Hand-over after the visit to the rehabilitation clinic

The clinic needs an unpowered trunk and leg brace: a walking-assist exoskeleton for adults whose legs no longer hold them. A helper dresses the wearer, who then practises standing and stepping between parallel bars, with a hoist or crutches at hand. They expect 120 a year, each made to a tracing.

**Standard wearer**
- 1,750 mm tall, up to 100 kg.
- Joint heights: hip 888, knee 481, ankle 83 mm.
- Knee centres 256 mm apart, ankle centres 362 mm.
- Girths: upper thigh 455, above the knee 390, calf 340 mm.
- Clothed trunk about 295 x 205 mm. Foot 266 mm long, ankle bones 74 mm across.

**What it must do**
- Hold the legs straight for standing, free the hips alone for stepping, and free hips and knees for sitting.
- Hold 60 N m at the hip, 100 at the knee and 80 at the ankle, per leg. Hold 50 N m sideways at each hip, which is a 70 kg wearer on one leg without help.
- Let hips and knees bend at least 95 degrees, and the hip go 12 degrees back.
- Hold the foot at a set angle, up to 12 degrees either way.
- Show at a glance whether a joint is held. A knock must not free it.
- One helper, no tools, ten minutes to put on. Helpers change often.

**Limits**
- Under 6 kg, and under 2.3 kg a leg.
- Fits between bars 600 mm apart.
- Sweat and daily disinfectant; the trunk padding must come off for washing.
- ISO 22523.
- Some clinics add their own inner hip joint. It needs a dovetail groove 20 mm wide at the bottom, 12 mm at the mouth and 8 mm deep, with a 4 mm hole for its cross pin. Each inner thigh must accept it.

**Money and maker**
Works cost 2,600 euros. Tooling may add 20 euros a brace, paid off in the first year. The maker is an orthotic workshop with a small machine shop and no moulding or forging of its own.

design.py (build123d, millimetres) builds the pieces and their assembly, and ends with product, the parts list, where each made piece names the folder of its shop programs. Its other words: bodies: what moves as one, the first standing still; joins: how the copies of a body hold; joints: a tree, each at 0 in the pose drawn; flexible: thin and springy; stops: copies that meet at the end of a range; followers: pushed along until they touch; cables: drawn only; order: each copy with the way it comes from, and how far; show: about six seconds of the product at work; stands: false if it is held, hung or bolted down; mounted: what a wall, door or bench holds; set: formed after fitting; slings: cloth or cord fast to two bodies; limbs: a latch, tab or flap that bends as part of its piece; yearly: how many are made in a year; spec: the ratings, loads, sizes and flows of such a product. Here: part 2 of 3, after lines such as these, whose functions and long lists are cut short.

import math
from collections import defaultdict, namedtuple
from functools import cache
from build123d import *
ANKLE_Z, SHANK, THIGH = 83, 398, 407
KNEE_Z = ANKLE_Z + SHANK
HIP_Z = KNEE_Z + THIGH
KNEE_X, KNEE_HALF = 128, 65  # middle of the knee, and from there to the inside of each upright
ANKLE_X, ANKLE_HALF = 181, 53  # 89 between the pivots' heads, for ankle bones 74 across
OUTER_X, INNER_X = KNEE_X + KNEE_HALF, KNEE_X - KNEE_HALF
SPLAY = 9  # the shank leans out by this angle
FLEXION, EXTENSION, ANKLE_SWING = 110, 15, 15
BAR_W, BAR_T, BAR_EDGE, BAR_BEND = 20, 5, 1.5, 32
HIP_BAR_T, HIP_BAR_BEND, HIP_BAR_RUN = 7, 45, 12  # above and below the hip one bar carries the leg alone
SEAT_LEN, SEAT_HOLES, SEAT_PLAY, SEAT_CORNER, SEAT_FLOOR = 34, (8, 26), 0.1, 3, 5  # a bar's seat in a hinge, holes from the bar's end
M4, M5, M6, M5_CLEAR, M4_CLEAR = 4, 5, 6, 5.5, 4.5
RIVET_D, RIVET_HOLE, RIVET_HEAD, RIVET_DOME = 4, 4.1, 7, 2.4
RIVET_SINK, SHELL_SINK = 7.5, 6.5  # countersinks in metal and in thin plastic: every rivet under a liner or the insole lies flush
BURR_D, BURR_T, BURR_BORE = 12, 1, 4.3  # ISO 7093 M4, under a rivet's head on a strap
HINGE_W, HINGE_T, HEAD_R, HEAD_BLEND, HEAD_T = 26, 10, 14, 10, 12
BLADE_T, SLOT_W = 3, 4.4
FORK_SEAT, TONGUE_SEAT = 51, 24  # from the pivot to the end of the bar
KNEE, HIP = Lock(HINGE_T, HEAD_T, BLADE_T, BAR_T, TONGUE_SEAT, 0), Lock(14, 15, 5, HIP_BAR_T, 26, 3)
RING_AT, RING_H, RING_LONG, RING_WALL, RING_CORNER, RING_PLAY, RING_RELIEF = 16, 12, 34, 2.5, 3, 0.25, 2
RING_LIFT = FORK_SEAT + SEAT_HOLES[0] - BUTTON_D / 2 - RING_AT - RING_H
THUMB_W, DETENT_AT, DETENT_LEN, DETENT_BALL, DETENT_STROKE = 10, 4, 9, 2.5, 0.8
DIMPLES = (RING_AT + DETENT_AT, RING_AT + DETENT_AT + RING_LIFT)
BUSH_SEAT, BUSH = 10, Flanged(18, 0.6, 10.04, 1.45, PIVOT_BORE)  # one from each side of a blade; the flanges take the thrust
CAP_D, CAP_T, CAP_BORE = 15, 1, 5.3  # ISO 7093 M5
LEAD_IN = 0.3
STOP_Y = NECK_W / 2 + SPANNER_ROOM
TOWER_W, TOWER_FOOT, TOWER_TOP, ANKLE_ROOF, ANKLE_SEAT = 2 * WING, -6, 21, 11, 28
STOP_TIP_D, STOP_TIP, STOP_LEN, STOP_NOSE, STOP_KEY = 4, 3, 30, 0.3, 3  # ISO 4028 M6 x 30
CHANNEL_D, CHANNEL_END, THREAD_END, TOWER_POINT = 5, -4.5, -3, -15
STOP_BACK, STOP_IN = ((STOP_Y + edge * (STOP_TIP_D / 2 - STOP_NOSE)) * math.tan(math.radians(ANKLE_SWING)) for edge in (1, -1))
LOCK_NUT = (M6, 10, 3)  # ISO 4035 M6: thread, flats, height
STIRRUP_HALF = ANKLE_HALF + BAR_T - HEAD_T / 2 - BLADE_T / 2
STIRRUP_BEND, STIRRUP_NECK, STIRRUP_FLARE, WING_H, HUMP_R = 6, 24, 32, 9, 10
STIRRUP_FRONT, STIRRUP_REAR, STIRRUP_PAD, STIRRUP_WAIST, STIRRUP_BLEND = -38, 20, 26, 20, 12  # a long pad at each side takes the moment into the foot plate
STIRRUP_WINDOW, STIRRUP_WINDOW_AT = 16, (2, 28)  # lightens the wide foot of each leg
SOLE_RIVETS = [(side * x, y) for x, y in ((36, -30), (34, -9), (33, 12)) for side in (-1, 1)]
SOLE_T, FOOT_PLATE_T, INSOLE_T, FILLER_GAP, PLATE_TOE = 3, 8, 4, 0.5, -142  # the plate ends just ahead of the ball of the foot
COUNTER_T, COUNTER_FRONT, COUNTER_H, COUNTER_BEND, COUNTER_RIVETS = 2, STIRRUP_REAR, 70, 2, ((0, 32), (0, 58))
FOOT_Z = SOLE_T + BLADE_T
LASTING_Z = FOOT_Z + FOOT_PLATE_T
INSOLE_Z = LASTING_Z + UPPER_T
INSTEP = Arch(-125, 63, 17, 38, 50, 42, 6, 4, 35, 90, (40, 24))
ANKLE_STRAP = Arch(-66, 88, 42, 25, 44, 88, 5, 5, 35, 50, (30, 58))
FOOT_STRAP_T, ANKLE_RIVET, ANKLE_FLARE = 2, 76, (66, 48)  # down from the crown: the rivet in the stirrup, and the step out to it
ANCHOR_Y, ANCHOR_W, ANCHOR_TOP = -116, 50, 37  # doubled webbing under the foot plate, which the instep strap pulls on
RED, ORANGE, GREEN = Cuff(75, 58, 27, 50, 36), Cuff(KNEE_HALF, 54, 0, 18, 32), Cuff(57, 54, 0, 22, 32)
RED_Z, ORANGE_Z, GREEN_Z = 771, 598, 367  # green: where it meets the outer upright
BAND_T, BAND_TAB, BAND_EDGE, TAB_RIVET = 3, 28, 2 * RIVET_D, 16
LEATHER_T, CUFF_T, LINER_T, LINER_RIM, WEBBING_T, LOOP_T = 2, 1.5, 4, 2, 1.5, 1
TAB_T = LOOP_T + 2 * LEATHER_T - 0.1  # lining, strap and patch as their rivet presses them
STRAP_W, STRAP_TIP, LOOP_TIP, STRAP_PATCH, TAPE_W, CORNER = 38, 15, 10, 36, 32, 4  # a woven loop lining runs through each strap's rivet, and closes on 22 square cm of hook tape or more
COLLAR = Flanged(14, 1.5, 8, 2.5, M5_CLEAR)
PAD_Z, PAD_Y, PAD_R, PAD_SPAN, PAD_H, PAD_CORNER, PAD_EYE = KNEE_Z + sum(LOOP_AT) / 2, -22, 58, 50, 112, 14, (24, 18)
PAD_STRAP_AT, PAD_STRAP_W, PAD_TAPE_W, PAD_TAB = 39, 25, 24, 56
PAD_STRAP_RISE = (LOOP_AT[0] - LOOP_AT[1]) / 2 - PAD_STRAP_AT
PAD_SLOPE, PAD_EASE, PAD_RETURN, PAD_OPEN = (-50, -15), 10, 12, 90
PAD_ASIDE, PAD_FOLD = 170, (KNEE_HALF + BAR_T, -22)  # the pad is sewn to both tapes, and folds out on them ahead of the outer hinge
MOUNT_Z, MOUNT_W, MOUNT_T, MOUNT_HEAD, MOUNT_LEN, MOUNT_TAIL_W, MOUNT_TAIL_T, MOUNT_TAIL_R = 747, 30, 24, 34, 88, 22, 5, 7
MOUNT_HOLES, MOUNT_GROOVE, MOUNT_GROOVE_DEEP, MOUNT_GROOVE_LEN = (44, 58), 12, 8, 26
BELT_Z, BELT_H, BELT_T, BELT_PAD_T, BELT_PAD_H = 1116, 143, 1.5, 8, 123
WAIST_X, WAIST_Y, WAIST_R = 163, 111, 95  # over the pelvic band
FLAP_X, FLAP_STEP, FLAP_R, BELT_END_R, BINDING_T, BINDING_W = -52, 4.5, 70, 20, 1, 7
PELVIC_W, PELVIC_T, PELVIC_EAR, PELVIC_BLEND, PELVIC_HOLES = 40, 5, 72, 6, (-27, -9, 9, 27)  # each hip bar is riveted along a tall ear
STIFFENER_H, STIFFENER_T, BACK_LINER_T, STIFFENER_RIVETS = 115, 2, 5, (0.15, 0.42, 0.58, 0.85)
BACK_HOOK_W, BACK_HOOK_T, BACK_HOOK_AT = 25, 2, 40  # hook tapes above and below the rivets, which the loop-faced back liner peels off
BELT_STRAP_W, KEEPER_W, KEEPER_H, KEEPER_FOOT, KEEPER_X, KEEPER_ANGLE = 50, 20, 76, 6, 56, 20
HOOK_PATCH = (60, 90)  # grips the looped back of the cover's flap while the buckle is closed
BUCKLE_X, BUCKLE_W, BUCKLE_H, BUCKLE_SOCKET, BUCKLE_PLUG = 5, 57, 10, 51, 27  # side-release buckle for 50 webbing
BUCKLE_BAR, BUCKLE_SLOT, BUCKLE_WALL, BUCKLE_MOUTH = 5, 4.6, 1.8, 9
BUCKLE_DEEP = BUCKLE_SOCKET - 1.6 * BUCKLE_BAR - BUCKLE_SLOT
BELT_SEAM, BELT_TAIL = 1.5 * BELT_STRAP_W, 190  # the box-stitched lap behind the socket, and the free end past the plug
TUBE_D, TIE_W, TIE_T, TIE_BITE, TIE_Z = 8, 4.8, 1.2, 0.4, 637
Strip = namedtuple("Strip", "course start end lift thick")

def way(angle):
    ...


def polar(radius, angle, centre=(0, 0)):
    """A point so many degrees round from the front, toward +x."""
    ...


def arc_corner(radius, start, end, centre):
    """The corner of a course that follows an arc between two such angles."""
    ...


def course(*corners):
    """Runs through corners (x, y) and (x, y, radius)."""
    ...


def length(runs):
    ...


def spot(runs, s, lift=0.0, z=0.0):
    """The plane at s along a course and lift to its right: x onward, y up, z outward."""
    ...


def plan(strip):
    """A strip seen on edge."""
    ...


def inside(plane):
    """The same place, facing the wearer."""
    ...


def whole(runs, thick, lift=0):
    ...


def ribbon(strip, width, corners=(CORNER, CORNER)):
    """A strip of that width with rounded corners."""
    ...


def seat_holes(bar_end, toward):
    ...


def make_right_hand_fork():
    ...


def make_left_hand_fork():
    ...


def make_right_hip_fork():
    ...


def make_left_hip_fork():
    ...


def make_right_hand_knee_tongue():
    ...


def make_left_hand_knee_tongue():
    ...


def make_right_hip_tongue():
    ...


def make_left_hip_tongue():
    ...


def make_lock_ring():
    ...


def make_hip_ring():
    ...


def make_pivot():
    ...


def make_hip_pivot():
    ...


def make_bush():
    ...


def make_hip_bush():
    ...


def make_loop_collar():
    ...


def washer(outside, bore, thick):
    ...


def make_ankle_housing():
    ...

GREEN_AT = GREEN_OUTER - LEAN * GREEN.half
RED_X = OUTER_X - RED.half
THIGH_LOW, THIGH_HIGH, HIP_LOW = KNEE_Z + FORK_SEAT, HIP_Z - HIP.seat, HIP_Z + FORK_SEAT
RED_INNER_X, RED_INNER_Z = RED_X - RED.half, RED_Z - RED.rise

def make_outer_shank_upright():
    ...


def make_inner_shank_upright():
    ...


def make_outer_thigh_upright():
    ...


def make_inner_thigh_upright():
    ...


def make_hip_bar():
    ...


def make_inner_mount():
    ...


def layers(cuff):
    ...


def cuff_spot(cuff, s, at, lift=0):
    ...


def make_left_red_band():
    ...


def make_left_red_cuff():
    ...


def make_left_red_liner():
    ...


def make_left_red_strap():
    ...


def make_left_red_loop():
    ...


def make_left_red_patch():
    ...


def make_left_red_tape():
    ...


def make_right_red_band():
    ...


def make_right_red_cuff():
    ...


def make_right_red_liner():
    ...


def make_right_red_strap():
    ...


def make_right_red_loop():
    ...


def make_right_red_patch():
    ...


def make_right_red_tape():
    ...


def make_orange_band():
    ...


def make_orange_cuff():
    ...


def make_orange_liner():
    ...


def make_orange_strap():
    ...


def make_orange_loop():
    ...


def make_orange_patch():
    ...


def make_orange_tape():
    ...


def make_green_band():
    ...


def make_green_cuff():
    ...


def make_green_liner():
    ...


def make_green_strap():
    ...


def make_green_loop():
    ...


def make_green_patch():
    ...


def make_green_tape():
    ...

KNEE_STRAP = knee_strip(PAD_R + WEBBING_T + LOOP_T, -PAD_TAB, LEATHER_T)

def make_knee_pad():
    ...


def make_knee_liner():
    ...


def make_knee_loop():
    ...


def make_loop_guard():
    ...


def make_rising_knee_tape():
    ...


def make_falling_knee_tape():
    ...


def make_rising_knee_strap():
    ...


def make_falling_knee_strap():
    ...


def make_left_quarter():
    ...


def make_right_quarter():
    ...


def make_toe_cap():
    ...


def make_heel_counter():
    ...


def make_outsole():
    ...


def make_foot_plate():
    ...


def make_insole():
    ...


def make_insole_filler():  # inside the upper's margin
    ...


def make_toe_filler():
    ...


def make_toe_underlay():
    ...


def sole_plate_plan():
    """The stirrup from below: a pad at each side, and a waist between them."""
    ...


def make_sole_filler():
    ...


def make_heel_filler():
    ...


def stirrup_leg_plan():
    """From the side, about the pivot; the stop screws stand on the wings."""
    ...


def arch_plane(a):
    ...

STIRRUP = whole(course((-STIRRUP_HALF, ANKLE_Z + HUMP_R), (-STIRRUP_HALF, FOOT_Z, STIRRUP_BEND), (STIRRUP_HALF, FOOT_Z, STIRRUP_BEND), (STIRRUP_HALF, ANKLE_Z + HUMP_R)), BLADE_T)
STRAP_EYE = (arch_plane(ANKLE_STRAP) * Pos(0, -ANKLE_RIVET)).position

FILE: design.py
def stirrup_blank():
    with BuildPart() as stirrup:
        extrude(Plane.XZ * plan(STIRRUP), -2 * STIRRUP_FRONT, both=True)
        extrude(Plane.YZ * Pos(0, ANKLE_Z) * stirrup_leg_plan(), 2 * STIRRUP_HALF, both=True, mode=Mode.INTERSECT)
        with BuildSketch():
            Rectangle(2 * (STIRRUP_HALF - STIRRUP_BEND), SHANK)
            add(sole_plate_plan(), mode=Mode.SUBTRACT)
        extrude(amount=FOOT_Z, dir=(0, 0, 1), mode=Mode.SUBTRACT)
        for y, z, diameter in ((0, ANKLE_Z, BUSH_SEAT), (STRAP_EYE.Y, STRAP_EYE.Z, RIVET_HOLE), (*STIRRUP_WINDOW_AT, STIRRUP_WINDOW)):
            with Locations(Plane.YZ * Pos(y, z)):
                Hole(diameter / 2)
    return stirrup.part


def make_stirrup():
    with BuildPart() as stirrup:
        add(stirrup_blank())
        with Locations(*[Pos(x, y, SOLE_T) * Rot(180, 0, 0) for x, y in SOLE_RIVETS]):
            CounterSinkHole(RIVET_HOLE / 2, RIVET_SINK / 2, 2 * BLADE_T, 90)
    return stirrup.part


def arch_strips(a, start, end):
    """The hook tape comes up from +X; the strap, which is loop-faced, comes up from -X and closes on top of it."""
    runs = course(*start, (a.half, -a.shoulder, a.shoulder_r), (0, a.crown, a.crown_r), (-a.half, -a.shoulder, a.shoulder_r), *end)
    crown = next(length(runs[:k]) + run.length / 2 for k, run in enumerate(runs) if math.isclose(run.curve, 1 / a.crown_r))
    return Strip(runs, 0, crown + a.lap[0], 0, FOOT_STRAP_T), Strip(runs, crown - a.lap[1], length(runs), FOOT_STRAP_T, FOOT_STRAP_T)


def to_stirrup(side, layers_in):
    x = side * (STIRRUP_HALF - layers_in * FOOT_STRAP_T)
    return [(x, -ANKLE_STRAP.drop), (x, -ANKLE_FLARE[0], PAD_EASE), (side * ANKLE_STRAP.half, -ANKLE_FLARE[1], PAD_EASE)][::side]


INSTEP_TAPE, INSTEP_LOOP = arch_strips(INSTEP, [(INSTEP.half, -INSTEP.drop)], [(-INSTEP.half, -INSTEP.drop)])
ANKLE_TAPE, ANKLE_LOOP = arch_strips(ANKLE_STRAP, to_stirrup(1, 1), to_stirrup(-1, 2))
ANCHOR_X = (-INSTEP.half - 2 * FOOT_STRAP_T, INSTEP.half + FOOT_STRAP_T)
ANCHOR = whole(course((ANCHOR_X[0], ANCHOR_TOP), (ANCHOR_X[0], FOOT_Z, CORNER), (ANCHOR_X[1], FOOT_Z, CORNER), (ANCHOR_X[1], ANCHOR_TOP)), BLADE_T)


def make_instep_tape():
    return ribbon(INSTEP_TAPE, INSTEP.width - 2 * LOOP_T)


def make_instep_strap():
    return ribbon(INSTEP_LOOP, INSTEP.width)


def make_instep_anchor():
    return ribbon(ANCHOR, ANCHOR_W)


def ankle_ribbon(strip, width, side):
    with BuildPart() as part:
        add(ribbon(strip, width, (width / 2 - 1,) * 2))
        with Locations(Plane((side * STIRRUP_HALF, -ANKLE_RIVET, 0), z_dir=(side, 0, 0))):
            Hole(RIVET_HOLE / 2, 2 * FOOT_STRAP_T)
    return part.part


def make_ankle_tape():
    return ankle_ribbon(ANKLE_TAPE, ANKLE_STRAP.width - 2 * LOOP_T, 1)


def make_ankle_strap():
    return ankle_ribbon(ANKLE_LOOP, ANKLE_STRAP.width, -1)


# ======== Trunk, about the middle of the belt. The course starts at the flap's tip and ends under the flap
FRONT_X, SIDE_Y = WAIST_X - WAIST_R, WAIST_Y - WAIST_R


def waist(start, end, lift=0):
    x, y, r = WAIST_X + lift, WAIST_Y + lift, WAIST_R + lift
    return [*start, (x, -y - FLAP_STEP, r), (x, y, r), (-x, y, r), *end]


WAIST = course(*waist([(FLAP_X, -WAIST_Y - FLAP_STEP)], [(-WAIST_X, -WAIST_Y, WAIST_R), (FRONT_X - 2 * BINDING_T, -WAIST_Y)]))
LEFT_S, RIGHT_S = length(WAIST[:3]) - SIDE_Y, length(WAIST[:6]) + SIDE_Y
BELT_COVER = whole(WAIST, BELT_T, BELT_PAD_T)
BELT_PAD = Strip(WAIST, length(WAIST[:1]) + BINDING_W, length(WAIST) - BINDING_W - 2 * BINDING_T, 0, BELT_PAD_T)
PELVIC_BAND = Strip(WAIST, LEFT_S - SIDE_Y + 1, RIGHT_S + SIDE_Y - 1, -PELVIC_T, PELVIC_T)
STIFFENER = PELVIC_BAND._replace(lift=-PELVIC_T - STIFFENER_T, thick=STIFFENER_T)
BACK_HOOK = Strip(WAIST, STIFFENER.start + BELT_END_R, STIFFENER.end - BELT_END_R, STIFFENER.lift - BACK_HOOK_T, BACK_HOOK_T)
BACK_LINER = Strip(WAIST, STIFFENER.start - CORNER, STIFFENER.end + CORNER, BACK_HOOK.lift - BACK_LINER_T, BACK_LINER_T)
BACK_RIVETS = [(LEFT_S + (RIGHT_S - LEFT_S) * share, at) for share in STIFFENER_RIVETS for at in (-PELVIC_W / 4, PELVIC_W / 4)]
HIP_RIVETS = [(s, at) for s in (LEFT_S, RIGHT_S) for at in PELVIC_HOLES]
STIFFENER_SINKS = [inside(spot(WAIST, s, STIFFENER.lift, at)) for s, at in BACK_RIVETS]
BELT_OUT = BELT_PAD_T + BELT_T
FLAP_Y = -WAIST_Y - FLAP_STEP - BELT_OUT


def make_pelvic_band():
    with BuildPart() as band:
        extrude(plan(PELVIC_BAND), PELVIC_EAR, dir=(0, 0, 1), both=True)
        with BuildSketch(Plane.YZ) as side:
            Rectangle(BAR_W + PELVIC_BLEND, PELVIC_EAR)
            Rectangle(2 * WAIST_Y, PELVIC_W, align=(Align.MIN, Align.CENTER))
            fillet([v for v in side.vertices() if v.X < WAIST_Y], PELVIC_BLEND)
        extrude(amount=2 * WAIST_X, both=True, mode=Mode.INTERSECT)
        with Locations(*[spot(WAIST, s, z=at) for s, at in BACK_RIVETS]):
            Hole(RIVET_HOLE / 2, 2 * PELVIC_T)
        with Locations(*[inside(spot(WAIST, s, -PELVIC_T, at)) for s, at in HIP_RIVETS]):
            CounterSinkHole(RIVET_HOLE / 2, RIVET_SINK / 2, 2 * PELVIC_T, 90)
    return band.part


def stiffener_blank():
    return ribbon(STIFFENER, STIFFENER_H, (BELT_END_R, BELT_END_R))


def make_back_stiffener():
    with BuildPart() as stiffener:
        add(stiffener_blank())
        with Locations(*STIFFENER_SINKS):
            CounterSinkHole(RIVET_HOLE / 2, SHELL_SINK / 2, 2 * STIFFENER_T, 90)
    return stiffener.part


def make_back_liner():
    return ribbon(BACK_LINER, STIFFENER_H + 2 * CORNER, (BELT_END_R, BELT_END_R))


def make_back_hook_tape():
    return ribbon(BACK_HOOK, BACK_HOOK_W, (0, 0))


def make_belt_pad():
    with BuildPart() as pad:
        add(ribbon(BELT_PAD, BELT_PAD_H, (BELT_END_R, BELT_END_R)))
        with BuildSketch(Plane.YZ):  # room for the hip bars
            with Locations((0, PELVIC_EAR / 2 + CORNER)):
                RectangleRounded(BAR_W + 2, BELT_H, LINER_RIM, align=(Align.CENTER, Align.MAX))
        extrude(amount=2 * WAIST_X, both=True, mode=Mode.SUBTRACT)
    return pad.part


@cache
def make_belt_cover():
    return ribbon(BELT_COVER, BELT_H, (FLAP_R, BELT_END_R))


def make_belt_binding():
    with BuildPart() as binding:
        for grow, mode in ((BINDING_T, Mode.ADD), (-BINDING_W, Mode.SUBTRACT)):
            strip = Strip(course(*waist([(FLAP_X - grow, -WAIST_Y - FLAP_STEP)], [(-WAIST_X, -WAIST_Y, WAIST_R), (FRONT_X - 2 * BINDING_T + grow, -WAIST_Y)])),
                          0, length(WAIST) + 2 * grow, BELT_PAD_T - BINDING_T, BELT_T + 2 * BINDING_T)
            add(ribbon(strip, BELT_H + 2 * grow, (FLAP_R + grow, BELT_END_R + grow)), mode=mode)
        add(make_belt_cover(), mode=Mode.SUBTRACT)
    return binding.part


def make_belt_hook_patch():
    with BuildPart() as patch:
        with BuildSketch():
            RectangleRounded(*HOOK_PATCH, CORNER)
        extrude(amount=FLAP_STEP - BELT_T)
    return patch.part


def belt_strip():
    """From the free tail through the plug, once round the belt, and through the socket.

    At the plug the strap comes up the inner slot, over the middle bar and down the outer slot; its tail is nipped under the end bar, and lies in two keepers.
    At the socket it turns round the bar, and is box-stitched to itself.
    """
    t, rest, ramp, play = WEBBING_T, 2 * WEBBING_T + 0.1, 10, 0.4
    over, tip = FLAP_Y - BUCKLE_H - BINDING_T, Vector(FLAP_X - BINDING_T, FLAP_Y - BINDING_T)
    r, lying = WAIST_R + BELT_OUT, WAIST_R + BELT_OUT + rest
    middle_bar = BUCKLE_X + BUCKLE_PLUG - 1.5 * BUCKLE_BAR - BUCKLE_SLOT
    outer_slot, inner_slot = (middle_bar + side * (BUCKLE_BAR / 2 + t + play) for side in (1, -1))
    centre, sweep = Vector(FRONT_X, -SIDE_Y - FLAP_STEP), math.degrees((BELT_TAIL + BUCKLE_X + BUCKLE_PLUG - FRONT_X) / lying)
    start = [tuple(polar(lying, sweep, centre))[:2], arc_corner(lying, 0, sweep, centre), (outer_slot, FLAP_Y - rest, t),
             (outer_slot, over - t, 2 * t), (inner_slot, over - t, 2 * t), (inner_slot, FLAP_Y, 2 * t)]
    socket, socket_r, centre = BUCKLE_X - BUCKLE_SOCKET + BUCKLE_BAR + BUCKLE_SLOT - play, (tip.Y - over) / 2, Vector(-FRONT_X, -SIDE_Y)
    leaves = math.atan2((tip - centre).X, (centre - tip).Y) - math.acos(r / (tip - centre).length)
    lands = tip - way(leaves) * ramp + way(leaves - math.pi / 2) * rest
    straight = math.sqrt((tip - centre).length ** 2 - r**2) - ramp
    first, final = math.degrees(leaves), math.degrees(leaves - (BELT_SEAM - straight) / lying)
    end = [arc_corner(r, -90, first, centre), (tip.X, tip.Y, CORNER), (socket, tip.Y, socket_r), (socket, over, socket_r), (BUCKLE_X - BUCKLE_SOCKET - t, over, CORNER),
           (lands.X, lands.Y, CORNER), arc_corner(lying, final, first, centre), tuple(polar(lying, final, centre))[:2]]
    return whole(course(*waist(start, end, BELT_OUT)), t)


BELT_STRAP = belt_strip()
KEEPER_RISE = 2 * WEBBING_T + 0.1
KEEPER = whole(course((-KEEPER_H / 2, 0), (KEEPER_FOOT - KEEPER_H / 2, 0, CORNER), (-BELT_STRAP_W / 2 - 1, -KEEPER_RISE, CORNER),
                      (BELT_STRAP_W / 2 + 1, -KEEPER_RISE, CORNER), (KEEPER_H / 2 - KEEPER_FOOT, 0, CORNER), (KEEPER_H / 2, 0)), WEBBING_T)


def make_belt_strap():
    return ribbon(BELT_STRAP, BELT_STRAP_W, (0, 0))


def make_keeper():
    return ribbon(KEEPER, KEEPER_W, (0, 0))


# ======== Bought parts
def button_screw(d, long):
    """ISO 7380."""
    with BuildPart() as screw:
        with BuildSketch(Plane.XZ):
            with BuildLine():
                Polyline((0.38 * d, 0.55 * d), (0, 0.55 * d), (0, -long), (0.38 * d, -long), (d / 2, 0.12 * d - long), (d / 2, 0), (0.95 * d, 0), (0.95 * d, 0.08 * d))
                RadiusArc((0.95 * d, 0.08 * d), (0.38 * d, 0.55 * d), -d)
            make_face()
        revolve(axis=Axis.Z)
        with BuildSketch(Plane.XY.offset(0.55 * d)):
            RegularPolygon((d + 1) / 4, 6, major_radius=False)
        extrude(amount=-0.35 * d, mode=Mode.SUBTRACT)
    return screw.part


def rivet(grip, head_sink=0, tail_sink=0):
    """As set, with its head at Z = 0. Each end is domed, or lies flush in a countersink of that diameter."""
    shank, dome = RIVET_D / 2, (RIVET_HEAD**2 / 4 + RIVET_DOME**2) / (2 * RIVET_DOME)
    with BuildPart() as part:
        with BuildSketch(Plane.XZ):
            with BuildLine():
                for z, out, sink in ((0, 1, head_sink), (-grip, -1, tail_sink)):
                    if sink:
                        Polyline((0, -grip / 2), (0, z), (sink / 2, z), (shank, z - out * (sink / 2 - shank)), (shank, -grip / 2))
                    else:
                        Line((0, -grip / 2), (0, z + out * RIVET_DOME))
                        RadiusArc((0, z + out * RIVET_DOME), (RIVET_HEAD / 2, z), out * dome)
                        Polyline((RIVET_HEAD / 2, z), (shank, z), (shank, -grip / 2))
            make_face()
        revolve(axis=Axis.Z)
    return part.part


def make_stop_screw():
    with BuildPart() as screw:
        with BuildSketch(Plane.XZ):
            tip, lead = STOP_TIP_D / 2, (M6 - STOP_TIP_D) / 2
            Polygon((0, 0), (tip - STOP_NOSE, 0), (tip, STOP_NOSE), (tip, STOP_TIP), (M6 / 2, STOP_TIP + lead), (M6 / 2, STOP_LEN - STOP_NOSE),
                    (M6 / 2 - STOP_NOSE, STOP_LEN), (0, STOP_LEN), align=None)
        revolve(axis=Axis.Z)
        with BuildSketch(Plane.XY.offset(STOP_LEN)):
            RegularPolygon(STOP_KEY / 2, 6, major_radius=False)
        extrude(amount=-STOP_KEY, mode=Mode.SUBTRACT)
    return screw.part


def hex_nut(d, flats, high):
    with BuildPart() as nut:
        with BuildSketch():
            RegularPolygon(flats / 2, 6, major_radius=False)
        extrude(amount=high)
        with BuildSketch(Plane.XZ):
            Polygon((d / 2, 0), (flats / 2, 0), (flats / 2 + high / 2, high / 2), (flats / 2, high), (d / 2, high), align=None)
        revolve(axis=Axis.Z, mode=Mode.INTERSECT)
    return nut.part


def make_detent_body():
    with BuildPart() as body:
        Cylinder(M4 / 2, DETENT_LEN, align=(Align.CENTER, Align.CENTER, Align.MAX))
        chamfer(body.edges().filter_by(GeomType.CIRCLE), LEAD_IN)
        Hole(DETENT_BALL / 2 + 0.05, 0.6 * DETENT_LEN)
        with Locations((0, 0, -DETENT_LEN)):
            Box(2 * M4, 0.6, 1.4, mode=Mode.SUBTRACT)
    return body.part


def make_detent_ball():
    with BuildPart() as ball:
        with Locations((0, 0, DETENT_STROKE - DETENT_BALL / 2)):
            Sphere(DETENT_BALL / 2)
    return ball.part


def make_buckle_socket():
    window = BUCKLE_DEEP - BUCKLE_MOUTH
    with BuildPart() as socket:
        with BuildSketch():
            RectangleRounded(BUCKLE_SOCKET, BUCKLE_W, 0.1 * BUCKLE_W, align=(Align.MAX, Align.CENTER))
            with Locations(*[(-BUCKLE_MOUTH - 0.45 * window, side * 0.62 * BUCKLE_W) for side in (-1, 1)]):  # finger bays
                Ellipse(0.42 * window, 0.27 * BUCKLE_W, mode=Mode.SUBTRACT)
        extrude(amount=BUCKLE_H)
        with BuildSketch(Plane.XZ):
            Polygon((0, 0), (0, BUCKLE_H), (-0.7 * BUCKLE_DEEP, BUCKLE_H), (-BUCKLE_SOCKET, 0.72 * BUCKLE_H), (-BUCKLE_SOCKET, 0.28 * BUCKLE_H), (-0.7 * BUCKLE_DEEP, 0), align=None)
        extrude(amount=BUCKLE_W, both=True, mode=Mode.INTERSECT)
        with Locations((-BUCKLE_DEEP / 2, 0, BUCKLE_H / 2)):
            Box(BUCKLE_DEEP, 0.84 * BUCKLE_W, BUCKLE_H - 2 * BUCKLE_WALL, mode=Mode.SUBTRACT)
        with Locations((-BUCKLE_MOUTH - 0.43 * window, 0, BUCKLE_H / 2)):
            Box(0.86 * window, BUCKLE_W + 1, BUCKLE_H - 2 * BUCKLE_WALL, mode=Mode.SUBTRACT)
        with Locations((BUCKLE_BAR + BUCKLE_SLOT / 2 - BUCKLE_SOCKET, 0)):
            Box(BUCKLE_SLOT, BELT_STRAP_W + 1, 3 * BUCKLE_H, mode=Mode.SUBTRACT)
    return socket.part


def make_buckle_plug():
    tip, arm, thick = BUCKLE_DEEP - 1, 0.42 * BUCKLE_W - 0.2, 0.09 * BUCKLE_W
    with BuildPart() as plug:
        with BuildSketch(Plane.XY.offset(BUCKLE_WALL + 0.2)):
            with BuildLine():  # a prong, with its shoulder behind the socket's mouth
                Polyline((1, arm - thick), (1, arm), (-BUCKLE_MOUTH - 0.2, arm), (-BUCKLE_MOUTH - 0.2, BUCKLE_W / 2))
                Spline((-BUCKLE_MOUTH - 0.2, BUCKLE_W / 2), (-(BUCKLE_MOUTH + tip) / 2, 0.47 * BUCKLE_W), (-tip, 0.24 * BUCKLE_W))
                Polyline((-tip, 0.24 * BUCKLE_W), (-tip, 0.17 * BUCKLE_W), (-(BUCKLE_MOUTH + tip) / 2, arm - thick), (1, arm - thick))
            make_face()
            mirror(about=Plane.XZ)
            with Locations((1 - 0.42 * tip, 0)):
                Rectangle(0.84 * tip, 0.12 * BUCKLE_W)
        extrude(amount=BUCKLE_H - 2 * BUCKLE_WALL - 0.4, dir=(0, 0, 1))
        with BuildSketch(Plane.XZ):
            Polygon((0.1, 0), (0.1, BUCKLE_H), (0.2 * BUCKLE_PLUG, BUCKLE_H), (BUCKLE_PLUG, 0.7 * BUCKLE_H), (BUCKLE_PLUG, 0.3 * BUCKLE_H), (0.2 * BUCKLE_PLUG, 0), align=None)
        extrude(amount=BUCKLE_W / 2, both=True)
        fillet(plug.edges().group_by(Axis.X)[-1].filter_by(Axis.Z), 0.1 * BUCKLE_W)
        with Locations(*[(BUCKLE_PLUG - BUCKLE_BAR - BUCKLE_SLOT / 2 - k * (BUCKLE_BAR + BUCKLE_SLOT), 0) for k in (0, 1)]):
            Box(BUCKLE_SLOT, BELT_STRAP_W + 1, 3 * BUCKLE_H, mode=Mode.SUBTRACT)
    return plug.part


def tube_tie(wide, thick):
    """A cable tie round a bar and the tube that lies against its front edge."""
    with BuildPart() as tie:
        for grow, mode in ((TIE_T, Mode.ADD), (0, Mode.SUBTRACT)):
            with BuildSketch() as loop:
                x, rear, r, middle = thick / 2 + grow, wide / 2 + grow, (TUBE_D + TIE_T) / 2 + grow, -(wide + TUBE_D) / 2
                with BuildLine():
                    Polyline((r, middle), (max(x, r), -wide / 2), (x, rear), (-x, rear), (-max(x, r), -wide / 2), (-r, middle))
                    ThreePointArc((-r, middle), (0, middle - r), (r, middle))
                make_face()
                if grow:
                    with Locations((0, rear)):
                        Rectangle(TIE_W, TIE_W, align=(Align.CENTER, Align.MIN))
            extrude(amount=TIE_W / 2, both=True, mode=mode)
    return tie.part


def make_tube_tie():
    with BuildPart() as tie:
        with BuildSketch():
            Circle(TUBE_D / 2 - TIE_BITE + TIE_T)
            with Locations((TUBE_D / 2, 0)):
                Rectangle(TIE_W, TIE_W, align=(Align.MIN, Align.CENTER))
            Circle(TUBE_D / 2 - TIE_BITE, mode=Mode.SUBTRACT)
        extrude(amount=TIE_W / 2, both=True)
    return tie.part


# ======== Where each copy goes, what it moves with, what holds it, and when it is fitted
PLACES, BODIES = defaultdict(list), defaultdict(list)
JOINS, JOINTS, STOPS, FOLLOWERS, LIMBS, SLINGS = [], [], [], [], [], []
UP, DOWN, FRONT, REAR = [0, 0, 1], [0, 0, -1], [0, -1, 0], [0, 1, 0]
OVER = Rot(0, 180, 0)


def put(piece, body, place):
    PLACES[piece].append(place)
    BODIES[body].append(f"{piece}-{len(PLACES[piece])}")
    return BODIES[body][-1]


def copies(piece, shape):
    return [place * shape for place in PLACES[piece]]


def step(names, coming=None, travel=40):
    return {"put": names, "from": list(coming), "travel": travel} if coming else {"put": names}


def wound(*names):
    """Soft bands, wrapped into place."""
    return [{"put": [name], "in_place": "wound"} for name in names]


def lock_threads(tapped, *screws):
    """Medium-strength thread locker."""
    JOINS.extend([screw, tapped, "glue"] for screw in screws)


def facing(x, z, face):
    """X up the leg, Z along x."""
    return Plane((x, 0, z), x_dir=(0, 0, 1), z_dir=(face, 0, 0)).location


def front_view(side, x, z):
    return Rot(0, 0, 90 - 90 * side) * Pos(x, 0, z) * Rot(90, 0, 0)


def fit_pivot(at, face, middle, fork_body, blade_body, blade, size=KNEE):
    """Gives the steps for the two bushes, and for pivot, cap washer and screw; the blade lies at middle."""
    bushes = [put("Hip bush" if size is HIP else "Bush", blade_body, at * Pos(0, 0, middle) * turn * Pos(0, 0, size.blade / 2)) for turn in (Pos(), OVER)]
    pin, cap = put("Hip pivot" if size is HIP else "Pivot", fork_body, at), put("Cap washer", fork_body, at * Pos(0, 0, size.head))
    screw = put("Pivot screw", fork_body, at * Pos(0, 0, size.head + CAP_T))
    JOINS.extend([bush, blade, "press"] for bush in bushes)
    lock_threads(pin, screw)
    return ([step([bush], [side, 0, 0], 10) for bush, side in zip(bushes, (face, -face))],
            [step([pin], [-face, 0, 0], 20), step([cap], [face, 0, 0], 10), step([screw], [face, 0, 0], 15)])


def fit_seat(seat, piece, at, face, bar_end, toward, top, body, collared=False):
    """Gives the step for the plain screws, which are copies of piece, and those for a collar and its screw."""
    spots, out, later = [at * Pos(x, y, top) for x, y in seat_holes(bar_end, toward)], [face, 0, 0], []
    if collared:
        flange = spots.pop() * Pos(0, 0, COLLAR.long)
        collar, screw = put("Loop collar", body, flange), put("Collar screw", body, flange * Pos(0, 0, COLLAR.thick))
        lock_threads(seat, screw)
        later = [step([collar], out, 10), step([screw], out, 20)]
    screws = [put(piece, body, place) for place in spots]
    lock_threads(seat, *screws)
    return step(screws, out, 15), later


def fit_hinge(name, size, x, z, face, fork_piece, tongue_piece, above, below):
    """A ring-lock hinge as a group; x is the inside of its bars."""
    ring_piece, screw_piece = ("Hip ring", "Hip seat screw") if size is HIP else ("Lock ring", "Seat screw")
    at = facing(x - face * (size.thick - size.bar), z, face)
    cheeks, blade = put(fork_piece, above, at), put(tongue_piece, below, at)
    ring = put(ring_piece, f"{name} ring", at * Pos(RING_AT, 0, size.thick / 2) * Rot(0, 90, 0) * Rot(0, 0, 90))
    nose = at * Pos(DIMPLES[0], 0, size.thick + RING_PLAY / 2) * OVER
    plunger, ball = put("Detent body", f"{name} ring", nose), put("Detent ball", f"{name} detent", nose)
    bushing, pinning = fit_pivot(at, face, size.thick / 2, above, below, blade, size)
    screws, collars = zip(fit_seat(cheeks, screw_piece, at, face, FORK_SEAT, 1, size.thick, above, size is KNEE),
                          fit_seat(blade, screw_piece, at, face, -size.seat, -1, size.thick, below, size is KNEE))
    lock_threads(ring, plunger)
    JOINTS.append({"name": f"{name} lock", "type": "slide", "on": above, "moves": f"{name} ring", "at": list(PLACES[ring_piece][-1].position), "axis": UP,
                   "range": [0, RING_LIFT], "holds_by": [ball, cheeks]})
    JOINTS.append({"name": f"{name} ball", "type": "slide", "on": f"{name} ring", "moves": f"{name} detent", "at": list(nose.position), "axis": [face, 0, 0], "range": [0, DETENT_STROKE]})
    STOPS.extend([{"joint": f"{name} lock", "at": 0, "between": [ring, cheeks]}, {"joint": f"{name} lock", "at": RING_LIFT, "between": [ring, screws[0]["put"][0]]}])
    FOLLOWERS.append({"joint": f"{name} ball", "between": [ball, cheeks], "toward": -1})
    group = [{"group": f"{name} tongue", "steps": [step([blade]), *bushing]},
             {"group": name, "steps": [step([cheeks]), step([ring], UP, 75), step([plunger, ball], [face, 0, 0], 15), step([f"@{name} tongue"], DOWN, 60), *pinning]}]
    return namedtuple("Hinge", "fork blade ring group screws collars")(cheeks, blade, ring, group, screws, collars[0] + collars[1])


def fit_strap_rivet(piece, body, at):
    """A rivet whose head bears on a large washer; at lies on the strap."""
    out = Plane(at).z_dir
    return [step([put("Rivet washer", body, at)], out, 10), step([put(piece, body, at * Pos(0, 0, BURR_T))], out, 15)]


def fit_cuff(colour, cuff, at, body):
    """Gives the steps for the band with its rivets, and for the soft layers."""
    band, leather, liner, loop, strap, patch, tape = (put(f"{colour} {layer}", body, at) for layer in ("band", "cuff", "liner", "loop", "strap", "patch", "tape"))

    def place(s, z, lift):
        plane = cuff_spot(cuff, s, z, lift)
        flip = (lambda v: Vector(-v.X, v.Y, v.Z)) if colour == "Right red" else (lambda v: v)
        return at * Plane(flip(plane.origin), z_dir=flip(plane.z_dir)).location

    bars = (("Long band rivet", HIP_BAR_T) if cuff is RED else ("Band rivet", BAR_T), ("Band rivet", BAR_T))
    setting = [step([put(piece, body, place(s, z, thick)) for s, z in pair], Plane(place(*pair[0], 0)).z_dir, 15)
               for (piece, thick), pair in zip(bars, (layers(cuff).rivets[:2], layers(cuff).rivets[2:]))]
    tab = place(*layers(cuff).tab, TAB_T)
    JOINS.extend([[leather, band, "glue"], [liner, leather, "glue"], [tape, leather, "sew"], [loop, band, "glue"], [strap, loop, "sew"], [patch, strap, "sew"]])
    return band, setting, [*wound(loop, strap, patch), *fit_strap_rivet("Strap rivet", body, tab), *wound(leather, tape, liner)]


def fit_shoe(foot, at, side):
    """Gives the steps for the sole with the ankle strap, and for the upper with the instep strap."""
    outsole, counter, cap, *quarters = (put(piece, foot, at) for piece in ("Outsole", "Heel counter", "Toe cap", "Left quarter", "Right quarter"))
    underlay, *fillers = (put(piece, foot, at * Pos(0, 0, SOLE_T)) for piece in ("Toe underlay", "Sole filler", "Heel filler"))
    plate, toe, inlay, insole = (put(piece, foot, at * Pos(0, 0, z)) for piece, z in (("Foot plate", FOOT_Z), ("Toe filler", FOOT_Z), ("Insole filler", LASTING_Z), ("Insole", INSOLE_Z)))
    rivets = [put("Sole rivet", foot, at * Pos(x, y, LASTING_Z)) for x, y in SOLE_RIVETS]
    heel_rivets = [put("Counter rivet", foot, at * Pos(x, y, FOOT_Z) * OVER) for x, y in COUNTER_RIVETS]
    hand = OVER if side > 0 else Pos()  # the instep strap comes up on the outer side
    anchor = put("Instep anchor", foot, at * Pos(0, ANCHOR_Y, 0) * Rot(90, 0, 0) * hand)
    instep = [put(piece, foot, at * arch_plane(INSTEP) * hand) for piece in ("Instep tape", "Instep strap")]
    ankle = [put(piece, foot, at * arch_plane(ANKLE_STRAP)) for piece in ("Ankle tape", "Ankle strap")]
    eyes = [at * facing(face * (STIRRUP_HALF - FOOT_STRAP_T), 0, -face) for face in (1, -1)]
    riveting = [s for eye in eyes for s in fit_strap_rivet("Ankle rivet", foot, Pos(STRAP_EYE) * eye)]
    JOINS.extend([piece, other, "glue"] for piece in (anchor, *fillers) for other in (plate, outsole))
    JOINS.extend([[*quarters, "sew"], *([quarter, other, join] for quarter in quarters for other, join in ((cap, "sew"), (counter, "glue")))])
    JOINS.extend([[underlay, outsole, "glue"], [toe, underlay, "glue"], [cap, toe, "glue"], [insole, inlay, "glue"], *([piece, plate, "glue"] for piece in (inlay, *quarters))])
    JOINS.extend([strap, anchor, "sew"] for strap in instep)
    return ([step([plate], UP, 100), step(rivets, UP, 15), step([counter], REAR, 60), step(heel_rivets, DOWN, 15), *wound(anchor), step(fillers, DOWN, 15),
             step([outsole], DOWN, 15), step([underlay], FRONT), step([toe], FRONT), *wound(*ankle), *riveting],
            [step([inlay], FRONT, 280), step([insole], FRONT, 280), *wound(*quarters, cap, *instep)])  # the upper is lasted round the insole

def fit_foot(leg, side):
    foot, shank, at = f"{leg} foot", f"{leg} shank", Pos(side * ANKLE_X, 0, 0)
    stirrup = put("Stirrup", foot, at)
    soling, lasting = fit_shoe(foot, at, side)
    steps, seats = [step([stirrup]), *soling], []
    backed = {end: {f"{leg} {where} ankle {end} stop": 360 * STOP_BACK for where in ("outer", "inner")} for end in ("front", "rear")}
    for where, face in (("outer", side), ("inner", -side)):
        joint = facing(side * ANKLE_X + face * (ANKLE_HALF + BAR_T - HEAD_T), ANKLE_Z, face)
        housing = put("Ankle housing", shank, joint)
        bushing, pinning = fit_pivot(joint, face, HEAD_T / 2, shank, foot, stirrup)
        steps += [*bushing, step([housing], UP), *pinning]
        for end, other, toward in (("front", "rear", -1), ("rear", "front", 1)):
            name, tip = f"{leg} {where} ankle {end}", Pos(side * ANKLE_X + face * (STIRRUP_HALF + BLADE_T / 2), toward * STOP_Y, ANKLE_Z)
            screw, nut = put("Stop screw", f"{name} screw", tip), put("Lock nut", f"{name} nut", tip * Pos(0, 0, TOWER_TOP))
            turning = {"type": "screw", "at": list(tip.position), "axis": UP, "pitch": 1, "comes_out": True, "holds_by": [nut, housing]}
            JOINTS.append({"name": f"{name} stop", "on": shank, "moves": f"{name} screw", **turning, "range": [-360 * STOP_IN, 360 * TOWER_TOP],
                           "after": {f"{name} locking": 360 * STOP_BACK, **backed[other], f"{leg} ankle": toward * ANKLE_SWING}})
            JOINTS.append({"name": f"{name} locking", "on": f"{name} screw", "moves": f"{name} nut", **turning, "range": [0, 360 * (STOP_LEN - TOWER_TOP)]})
            steps += [step([screw], UP), step([nut], UP)]
        seats.append(fit_seat(housing, "Ankle seat screw", joint, face, ANKLE_SEAT, 1, HEAD_T, shank)[0])
    backed = backed["front"] | backed["rear"]
    JOINTS.append({"name": f"{leg} ankle", "type": "hinge", "on": shank, "moves": foot, "at": [side * ANKLE_X, 0, ANKLE_Z], "axis": [-1, 0, 0],
                   "range": [-ANKLE_SWING, ANKLE_SWING], "after": backed, "holds_by": [screw, stirrup], "lifted": True})  # all four screws hold it
    return {"group": foot, "steps": steps + lasting}, seats, backed


def flap(name, copy, strip, place, **more):
    """The free end of a knee strap, which folds forward beside its loop."""
    radius, fold = 1 / strip.course[0].curve + strip.thick / 2, PAD_SLOPE[0]
    root = place * Pos(math.sqrt(radius**2 - (fold - PAD_Y) ** 2), fold)
    LIMBS.append({"name": name, "of": copy, "box": [[-KNEE_HALF, -2 * PAD_R, -PAD_H / 2], [KNEE_HALF, fold, PAD_H / 2]],
                  "at": list(root.position), "axis": list(Plane(root).z_dir), "range": [0, PAD_OPEN], **more})


def knee_straps(leg):
    return {f"{leg} {where} knee strap": PAD_OPEN for where in ("lower", "upper")}


def fit_knee_pad(leg, side, knees):
    """The pad is sewn to both hook tapes, which hang on the outer hinge; the straps from the inner hinge close on them.

    For sitting both straps are opened, and the pad folds out and hangs slack beside the hinge."""
    at, thigh, shank, name = Pos(side * KNEE_X, 0, PAD_Z), f"{leg} thigh", f"{leg} shank", f"{leg} knee pad"
    pad, liner = put("Knee pad", name, at), put("Knee liner", name, at)
    JOINS.append([liner, pad, "glue"])
    steps, tapes = [step([liner], FRONT), step([pad], FRONT)], []
    for where, up, body, seats in (("lower", -1, shank, [k.blade for k in knees]), ("upper", 1, thigh, [k.fork for k in knees])):
        level = at * Pos(0, 0, up * PAD_STRAP_AT)
        places = {face: level * (OVER if face < 0 else Pos()) for face in (1, -1)}
        tape, strap = (put(f"{'Rising' if up * face > 0 else 'Falling'} knee {kind}", body, places[face]) for kind, face in (("tape", side), ("strap", -side)))
        loop = put("Knee loop", body, level)
        JOINS.extend([[tape, pad, "sew"], [strap, seats[1], "tie"], [loop, strap, "sew"]])  # the tape's own loop is captive on the outer hinge, under its collar
        flap(f"{leg} {where} knee strap", strap, KNEE_STRAP, places[-side], **{"with": [loop]})
        steps += wound(tape, loop, strap)
        tapes.append(tape)
    guard = put("Loop guard", thigh, at * Pos(0, 0, PAD_STRAP_AT + PAD_STRAP_RISE) * (OVER if side < 0 else Pos()))
    JOINS.append([guard, tapes[1], "sew"])
    SLINGS.append([tapes[1], thigh, name])
    JOINTS.append({"name": name, "type": "hinge", "on": shank, "moves": name, "at": [side * (KNEE_X + PAD_FOLD[0]), PAD_FOLD[1], PAD_Z - PAD_STRAP_AT], "axis": [0, 0, side],
                   "range": [0, PAD_ASIDE], "flexes": tapes[0], "after": knee_straps(leg)})
    return steps + wound(guard) + [s for knee in knees for s in knee.collars]


def fit_leg(leg, side):
    thigh, shank, out, inward = f"{leg} thigh", f"{leg} shank", [side, 0, 0], [-side, 0, 0]
    hands = {1: "Right-hand", -1: "Left-hand"}
    hip = fit_hinge(f"{leg} hip", HIP, side * OUTER_X, HIP_Z, side, f"{leg.capitalize()} hip fork", f"{leg.capitalize()} hip tongue", "trunk", thigh)
    knees = [fit_hinge(f"{leg} {where} knee", KNEE, side * x, KNEE_Z, face, f"{hands[face]} fork", f"{hands[face]} knee tongue", thigh, shank)
             for where, x, face in (("outer", OUTER_X, side), ("inner", INNER_X, -side))]
    JOINTS.append({"name": f"{leg} hip", "type": "hinge", "on": "trunk", "moves": thigh, "at": [side * OUTER_X, 0, HIP_Z], "axis": [-1, 0, 0], "range": [-EXTENSION, FLEXION],
                   "after": {f"{leg} hip lock": RING_LIFT}, "holds_by": [hip.ring, hip.blade], "lifted": True})
    JOINTS.append({"name": f"{leg} knee", "type": "hinge", "on": thigh, "moves": shank, "at": [side * KNEE_X, 0, KNEE_Z], "axis": [1, 0, 0], "range": [0, FLEXION],
                   "after": {f"{leg} {where} knee lock": RING_LIFT for where in ("outer", "inner")} | knee_straps(leg) | {f"{leg} knee pad": PAD_ASIDE},
                   "holds_by": [knees[0].ring, knees[0].blade], "lifted": True})  # both rings hold it
    STOPS.extend({"joint": f"{leg} {joint}", "at": at, "between": [hinge.blade, hinge.fork]}
                 for joint, hinge, ends in (("hip", hip, (-EXTENSION, FLEXION)), ("knee", knees[0], (0, FLEXION))) for at in ends)
    foot, ankle_screws, backed = fit_foot(leg, side)
    thigh_bars = [put(f"{where} thigh upright", thigh, front_view(side, x, KNEE_Z)) for where, x in (("Outer", OUTER_X), ("Inner", INNER_X))]
    shank_bars = [put(f"{where} shank upright", shank, front_view(side, ANKLE_X + at, ANKLE_Z)) for where, at in (("Outer", ANKLE_HALF), ("Inner", -ANKLE_HALF))]
    red = fit_cuff(f"{leg.capitalize()} red", RED, Pos(side * RED_X, 0, RED_Z), thigh)
    orange = fit_cuff("Orange", ORANGE, Pos(side * KNEE_X, 0, ORANGE_Z) * (Pos() if side > 0 else OVER), thigh)
    green = fit_cuff("Green", GREEN, Pos(side * GREEN_AT.X, 0, GREEN_AT.Y) * Rot(0, -side * SPLAY, 0) * (OVER if side > 0 else Pos()), shank)
    at = facing(side * (RED_INNER_X - BAR_T), MOUNT_Z, -side)
    mount, mount_screws = put("Inner mount", thigh, at), [put("Mount screw", thigh, at * Pos(-x, 0, MOUNT_TAIL_T)) for x in MOUNT_HOLES]
    lock_threads(thigh_bars[1], *mount_screws)
    pad_steps = fit_knee_pad(leg, side, knees)
    frames = [{"group": f"{thigh} frame", "steps": [step(thigh_bars[:1]), step([red[0], orange[0]], REAR, 120), step(thigh_bars[1:], inward), *red[1], *orange[1],
                                                     step([mount], inward), step(mount_screws, inward, 15), *red[2], *orange[2]]},
              {"group": f"{shank} frame", "steps": [step(shank_bars[:1]), step([green[0]], REAR, 120), step(shank_bars[1:], inward), *green[1], *green[2]]}]
    steps = [step([f"@{leg} foot"]), step([f"@{shank} frame"], UP, 60), *ankle_screws]
    for where, knee in zip(("outer", "inner"), knees):
        steps += [step([f"@{leg} {where} knee"], UP, 60), knee.screws[1]]
    steps += [step([f"@{thigh} frame"], UP, 60), *(knee.screws[0] for knee in knees), step([f"@{leg} hip"], UP, 60), hip.screws[1], *pad_steps]
    return [*hip.group, *knees[0].group, *knees[1].group, foot, *frames, {"group": f"{leg} leg", "steps": steps}], hip.screws[0], backed


def fit_trunk():
    at = Pos(0, 0, BELT_Z)
    band, stiffener, liner, pad, cover, binding, strap = (put(piece, "trunk", at) for piece in (
        "Pelvic band", "Back stiffener", "Back liner", "Belt pad", "Belt cover", "Belt binding", "Belt strap"))
    frame = [step([band])]
    for side in (1, -1):
        hip_bar = put("Hip bar", "trunk", front_view(side, OUTER_X, HIP_Z))
        rivets = [put("Pelvic rivet", "trunk", facing(side * (WAIST_X + HIP_BAR_T), BELT_Z + z, side)) for z in PELVIC_HOLES]
        frame += [step([hip_bar], [side, 0, 0]), step(rivets, [side, 0, 0], 15)]
    frame += [step([stiffener], UP, 100), *(step([put("Stiffener rivet", "trunk", at * head.location)], head.z_dir, 15) for head in STIFFENER_SINKS)]
    patch = put("Belt hook patch", "trunk", at * Pos(KEEPER_W, -WAIST_Y - BELT_OUT, 0) * Rot(90, 0, 0))
    buckle = [put(piece, "trunk", at * Pos(BUCKLE_X, FLAP_Y - BINDING_T, 0) * Rot(90, 0, 0)) for piece in ("Buckle socket", "Buckle plug")]
    arc, middle = math.radians(KEEPER_ANGLE) * WAIST_R, (LEFT_S + RIGHT_S) / 2
    spots = [spot(WAIST, s, BELT_OUT) for s in (KEEPER_X - FLAP_X, length(WAIST[:2]) - arc, middle - KEEPER_X, middle + KEEPER_X, length(WAIST[:7]) + arc)]
    keepers = [put("Keeper", "trunk", at * plane.location * Rot(0, 0, 90) * Rot(-90, 0, 0)) for plane in spots]
    hooks = [put("Back hook tape", "trunk", at * Pos(0, 0, z)) for z in (-BACK_HOOK_AT, BACK_HOOK_AT)]
    JOINS.extend([hook, stiffener, "glue"] for hook in hooks)
    JOINS.extend([liner, hook, "glue"] for hook in hooks)  # hook and loop, so that the liner comes off for washing
    JOINS.extend([[pad, cover, "glue"], *([piece, cover, "sew"] for piece in (binding, patch, *keepers))])
    JOINS.append([pad, band, "glue"])  # hook and loop, so that the belt comes off for washing
    JOINS.append([strap, cover, "sew"])  # at the back only; buckle and flap open at the front and are drawn shut
    JOINS.extend([half, strap, "linked"] for half in buckle)
    return frame, [*wound(*hooks), step([liner], FRONT, BELT_H), *wound(pad, cover), step([patch], UP, BELT_H), *wound(binding), step(buckle, FRONT), *wound(strap),
                   *(step([keeper], plane.z_dir, 15) for keeper, plane in zip(keepers, spots))]


frame_steps, belt_steps = fit_trunk()
ORDER, BACKED, leg_steps = [], {}, []
for leg_name, leg_side in (("left", 1), ("right", -1)):
    groups, hip_screws, stops_backed = fit_leg(leg_name, leg_side)
    ORDER += groups
    BACKED |= stops_backed
    leg_steps += [step([f"@{leg_name} leg"], DOWN, 60), hip_screws]
SEAT_TIE = Vector(-OUTER_X - (HIP.bar - SEAT_FLOOR) / 2, 0, THIGH_HIGH - sum(SEAT_HOLES) / 2)
BAR_TIE = Vector(-OUTER_X - BAR_T / 2, 0, TIE_Z)
ties = [put("Seat tie", "right thigh", Pos(SEAT_TIE)), put("Bar tie", "right thigh", Pos(BAR_TIE))]
JOINS.extend([[ties[0], "Right hip tongue-1", "tie"], [ties[1], "Outer thigh upright-2", "tie"]])
TUBE = [((-160, -34, 892), (-0.7, 0.3, -0.6)), (SEAT_TIE - Vector(0, (HINGE_W + TUBE_D) / 2), (-0.1, 0, -1)), ((-216, -28, 784), (-0.55, -0.2, -0.8)),
        ((-278, -50, 660), (-0.05, 0, -1)), ((-246, -58, 566), (0.6, 0, -0.8)), ((-212, -34, 562), (0.3, 0.55, 0.75)),
        (BAR_TIE - Vector(0, (BAR_W + TUBE_D) / 2), UP), ((-236, -62, 704), (-0.2, -0.95, 0)), ((-200, -92, 650), (0.55, 0.1, -0.8)),
        ((-186, -66, 575), (-0.2, 0.25, -0.95)), ((-208, -42, 474), (-0.1, 0.05, -1))]
ties.append(put("Tube tie", "right thigh", Plane(TUBE[3][0], x_dir=FRONT, z_dir=TUBE[3][1]).location))
ORDER += frame_steps + leg_steps + belt_steps + wound(*ties)

if __name__ == "__main__":
    assembly = Compound(children=[
        *copies("Pelvic band", make_pelvic_band()),  # Pelvic band
        *copies("Back stiffener", make_back_stiffener()),  # Back stiffener
        *copies("Back liner", make_back_liner()),  # Back liner
        *copies("Back hook tape", make_back_hook_tape()),  # Back hook tape
        *copies("Belt pad", make_belt_pad()),  # Belt pad
        *copies("Belt cover", make_belt_cover()),  # Belt cover
        *copies("Belt binding", make_belt_binding()),  # Belt binding
        *copies("Belt hook patch", make_belt_hook_patch()),  # Belt hook patch
        *copies("Belt strap", make_belt_strap()),  # Belt strap
        *copies("Keeper", make_keeper()),  # Keeper
        *copies("Buckle socket", make_buckle_socket()),  # Buckle socket
        *copies("Buckle plug", make_buckle_plug()),  # Buckle plug
        *copies("Hip bar", make_hip_bar()),  # Hip bar
        *copies("Outer thigh upright", make_outer_thigh_upright()),  # Outer thigh upright
        *copies("Inner thigh upright", make_inner_thigh_upright()),  # Inner thigh upright
        *copies("Outer shank upright", make_outer_shank_upright()),  # Outer shank upright
        *copies("Inner shank upright", make_inner_shank_upright()),  # Inner shank upright
        *copies("Inner mount", make_inner_mount()),  # Inner mount
        *copies("Right-hand fork", make_right_hand_fork()),  # Right-hand fork
        *copies("Left-hand fork", make_left_hand_fork()),  # Left-hand fork
        *copies("Right-hand knee tongue", make_right_hand_knee_tongue()),  # Right-hand knee tongue
        *copies("Left-hand knee tongue", make_left_hand_knee_tongue()),  # Left-hand knee tongue
        *copies("Right hip fork", make_right_hip_fork()),  # Right hip fork
        *copies("Left hip fork", make_left_hip_fork()),  # Left hip fork
        *copies("Right hip tongue", make_right_hip_tongue()),  # Right hip tongue
        *copies("Left hip tongue", make_left_hip_tongue()),  # Left hip tongue
        *copies("Lock ring", make_lock_ring()),  # Lock ring
        *copies("Hip ring", make_hip_ring()),  # Hip ring
        *copies("Detent body", make_detent_body()),  # Detent body
        *copies("Detent ball", make_detent_ball()),  # Detent ball
        *copies("Pivot", make_pivot()),  # Pivot
        *copies("Hip pivot", make_hip_pivot()),  # Hip pivot
        *copies("Bush", make_bush()),  # Bush
        *copies("Hip bush", make_hip_bush()),  # Hip bush
        *copies("Loop collar", make_loop_collar()),  # Loop collar
        *copies("Ankle housing", make_ankle_housing()),  # Ankle housing
        *copies("Stop screw", make_stop_screw()),  # Stop screw
        *copies("Left red band", make_left_red_band()),  # Left red band
        *copies("Left red cuff", make_left_red_cuff()),  # Left red cuff
        *copies("Left red liner", make_left_red_liner()),  # Left red liner
        *copies("Left red strap", make_left_red_strap()),  # Left red strap
        *copies("Left red loop", make_left_red_loop()),  # Left red loop
        *copies("Left red patch", make_left_red_patch()),  # Left red patch
        *copies("Left red tape", make_left_red_tape()),  # Left red tape
        *copies("Right red band", make_right_red_band()),  # Right red band
        *copies("Right red cuff", make_right_red_cuff()),  # Right red cuff
        *copies("Right red liner", make_right_red_liner()),  # Right red liner
        *copies("Right red strap", make_right_red_strap()),  # Right red strap
        *copies("Right red loop", make_right_red_loop()),  # Right red loop
        *copies("Right red patch", make_right_red_patch()),  # Right red patch
        *copies("Right red tape", make_right_red_tape()),  # Right red tape
        *copies("Orange band", make_orange_band()),  # Orange band
        *copies("Orange cuff", make_orange_cuff()),  # Orange cuff
        *copies("Orange liner", make_orange_liner()),  # Orange liner
        *copies("Orange strap", make_orange_strap()),  # Orange strap
        *copies("Orange loop", make_orange_loop()),  # Orange loop
        *copies("Orange patch", make_orange_patch()),  # Orange patch
        *copies("Orange tape", make_orange_tape()),  # Orange tape
        *copies("Green band", make_green_band()),  # Green band
        *copies("Green cuff", make_green_cuff()),  # Green cuff
        *copies("Green liner", make_green_liner()),  # Green liner
        *copies("Green strap", make_green_strap()),  # Green strap
        *copies("Green loop", make_green_loop()),  # Green loop
        *copies("Green patch", make_green_patch()),  # Green patch
        *copies("Green tape", make_green_tape()),  # Green tape
        *copies("Knee pad", make_knee_pad()),  # Knee pad
        *copies("Knee liner", make_knee_liner()),  # Knee liner
        *copies("Knee loop", make_knee_loop()),  # Knee loop
        *copies("Loop guard", make_loop_guard()),  # Loop guard
        *copies("Rising knee tape", make_rising_knee_tape()),  # Rising knee tape
        *copies("Falling knee tape", make_falling_knee_tape()),  # Falling knee tape
        *copies("Rising knee strap", make_rising_knee_strap()),  # Rising knee strap
        *copies("Falling knee strap", make_falling_knee_strap()),  # Falling knee strap
        *copies("Stirrup", make_stirrup()),  # Stirrup
        *copies("Foot plate", make_foot_plate()),  # Foot plate
        *copies("Sole filler", make_sole_filler()),  # Sole filler
        *copies("Heel filler", make_heel_filler()),  # Heel filler
        *copies("Toe filler", make_toe_filler()),  # Toe filler
        *copies("Toe underlay", make_toe_underlay()),  # Toe underlay
        *copies("Outsole", make_outsole()),  # Outsole
        *copies("Insole filler", make_insole_filler()),  # Insole filler
        *copies("Insole", make_insole()),  # Insole
        *copies("Left quarter", make_left_quarter()),  # Left quarter
        *copies("Right quarter", make_right_quarter()),  # Right quarter
        *copies("Toe cap", make_toe_cap()),  # Toe cap
        *copies("Heel counter", make_heel_counter()),  # Heel counter
        *copies("Instep anchor", make_instep_anchor()),  # Instep anchor
        *copies("Instep tape", make_instep_tape()),  # Instep tape
        *copies("Instep strap", make_instep_strap()),  # Instep strap
        *copies("Ankle tape", make_ankle_tape()),  # Ankle tape
        *copies("Ankle strap", make_ankle_strap()),  # Ankle strap
        *copies("Seat tie", tube_tie(HINGE_W, SEAT_FLOOR + HIP.bar)),  # Seat tie
        *copies("Bar tie", tube_tie(BAR_W, BAR_T)),  # Bar tie
        *copies("Tube tie", make_tube_tie()),  # Tube tie
        *copies("Seat screw", button_screw(M5, 10)),  # Seat screw
        *copies("Collar screw", button_screw(M5, 14)),  # Collar screw
        *copies("Ankle seat screw", button_screw(M5, 12)),  # Ankle seat screw
        *copies("Hip seat screw", button_screw(M5, 12)),  # Hip seat screw
        *copies("Pivot screw", button_screw(M5, 8)),  # Pivot screw
        *copies("Mount screw", button_screw(M4, 10)),  # Mount screw
        *copies("Cap washer", washer(CAP_D, CAP_BORE, CAP_T)),  # Cap washer
        *copies("Lock nut", hex_nut(*LOCK_NUT)),  # Lock nut
        *copies("Band rivet", rivet(BAR_T + BAND_T, tail_sink=RIVET_SINK)),  # Band rivet
        *copies("Long band rivet", rivet(HIP_BAR_T + BAND_T, tail_sink=RIVET_SINK)),  # Long band rivet
        *copies("Rivet washer", washer(BURR_D, BURR_BORE, BURR_T)),  # Rivet washer
        *copies("Strap rivet", rivet(BURR_T + TAB_T + BAND_T, tail_sink=RIVET_SINK)),  # Strap rivet
        *copies("Ankle rivet", rivet(BURR_T + FOOT_STRAP_T + BLADE_T)),  # Ankle rivet
        *copies("Sole rivet", rivet(BLADE_T + FOOT_PLATE_T, RIVET_SINK, RIVET_SINK)),  # Sole rivet
        *copies("Counter rivet", rivet(FOOT_PLATE_T, SHELL_SINK, RIVET_SINK)),  # Counter rivet
        *copies("Pelvic rivet", rivet(HIP_BAR_T + PELVIC_T, RIVET_SINK, RIVET_SINK)),  # Pelvic rivet
        *copies("Stiffener rivet", rivet(PELVIC_T + STIFFENER_T, SHELL_SINK)),  # Stiffener rivet
    ])


def made(material, finish, *names, **more):
    return {name: {"folder": name.lower().replace(" ", "_").replace("-", "_"), "material": material, "finish": finish, **more} for name in names}


def thread(male, d, pitch, start, end):
    return {"male": male, "d": d, "pitch": pitch, "from": start, "to": end}


def flush_rivet(head, long, grams):
    """long: before it is set."""
    return {"bought": f"{head} solid rivet {RIVET_D} x {long}, stainless, set flush toward the wearer", "material": "stainless steel", "finish": "stainless steel", "grams": grams, "set": True}


HIP_SIDEWAYS = 50  # N m: a wearer of 70 kg on one leg, with no help from hip muscles, arms or hoist
CUFFS = ("Left red", "Right red", "Orange", "Green")
PLUNGER, BUCKLE = "ball plunger M4 x 9, slot, stainless, 4 to 9 N", "side-release buckle 50 mm, acetal, black"
HIP_LOCKS = {f"{leg} hip lock": RING_LIFT for leg in ("left", "right")}
KNEE_LOCKS = {f"{leg} {where} knee lock": RING_LIFT for leg in ("left", "right") for where in ("outer", "inner")}
KNEE_STRAPS, KNEE_PADS = knee_straps("left") | knee_straps("right"), {f"{leg} knee pad": PAD_ASIDE for leg in ("left", "right")}

product = {
    "name": "Trunk and leg brace (passive walking-assist exoskeleton)",
    "yearly": 120,
    "pieces": {
        **made("aluminium 7075-T6", "aluminium", "Pelvic band", "Hip bar", "Outer thigh upright", "Inner thigh upright", "Outer shank upright", "Inner shank upright", *(f"{cuff} band" for cuff in CUFFS)),
        **made("aluminium 7075-T6", "aluminium", "Ankle housing", threads=[thread(False, M6, 1, [TOWER_TOP, y, HEAD_T / 2], [THREAD_END, y, HEAD_T / 2]) for y in (-STOP_Y, STOP_Y)]),
        **made("aluminium 7075-T6", "#8e908c anodised", "Inner mount"),
        **made("aluminium 7075-T6", "black anodised", "Foot plate"),
        # Quenched and tempered at 650 C to 27 HRC (1.4021 +QT800), above the range in which this steel turns brittle
        **made("stainless steel 420", "stainless steel", "Right-hand fork", "Left-hand fork", "Right-hand knee tongue", "Left-hand knee tongue", "Lock ring", "Pivot", "Stirrup",
               "Right hip fork", "Left hip fork", "Right hip tongue", "Left hip tongue", "Hip ring", "Hip pivot"),
        **made("stainless steel 303", "stainless steel", "Loop collar"),
        **made("phosphor bronze", "bronze", "Bush", "Hip bush"),
        **made("ABS", "white plastic", "Back stiffener"),
        **made("ABS", "black plastic", "Heel counter"),
        **made("rubber", "black rubber", "Outsole"),
        **made("foam", "#1c1c1e foam", "Back liner", "Knee liner", "Insole", "Insole filler", "Toe filler", "Toe underlay", "Sole filler", "Heel filler", *(f"{cuff} liner" for cuff in CUFFS)),
        **made("foam", "#9a9c9e foam", "Belt pad"),
        **made("leather", "#c22f3a leather", "Left red cuff", "Right red cuff", "Left red strap", "Right red strap", "Left red patch", "Right red patch"),
        **made("leather", "#cf7c2c leather", "Orange cuff", "Orange strap", "Orange patch"),
        **made("leather", "#dcc632 leather", "Knee pad", "Rising knee strap", "Falling knee strap", "Loop guard"),
        **made("leather", "#2a6b45 leather", "Green cuff", "Green strap", "Green patch"),
        **made("fabric", "#19191b fabric", "Left quarter", "Right quarter", "Toe cap", "Instep anchor"),
        **made("fabric", "#8fb8d6 fabric", "Ankle strap"),  # both foot straps are cut from loop-faced webbing
        **made("fabric", "#2c4fae fabric", "Instep strap", "Instep tape"),
        **made("fabric", "#b4b6b8 fabric", "Belt cover"),
        **made("fabric", "#1a1a1c fabric", "Belt strap", "Keeper", "Belt hook patch", "Back hook tape", "Rising knee tape", "Falling knee tape", "Knee loop", "Ankle tape",
               *(f"{cuff} {half}" for cuff in CUFFS for half in ("tape", "loop"))),
        "Belt binding": {"bought": "bias binding tape 20 mm, polyester, green", "material": "fabric", "finish": "#3f9f68 fabric", "grams": 14},
        "Buckle socket": {"bought": BUCKLE, "material": "pom", "finish": "black plastic", "grams": 12.2},
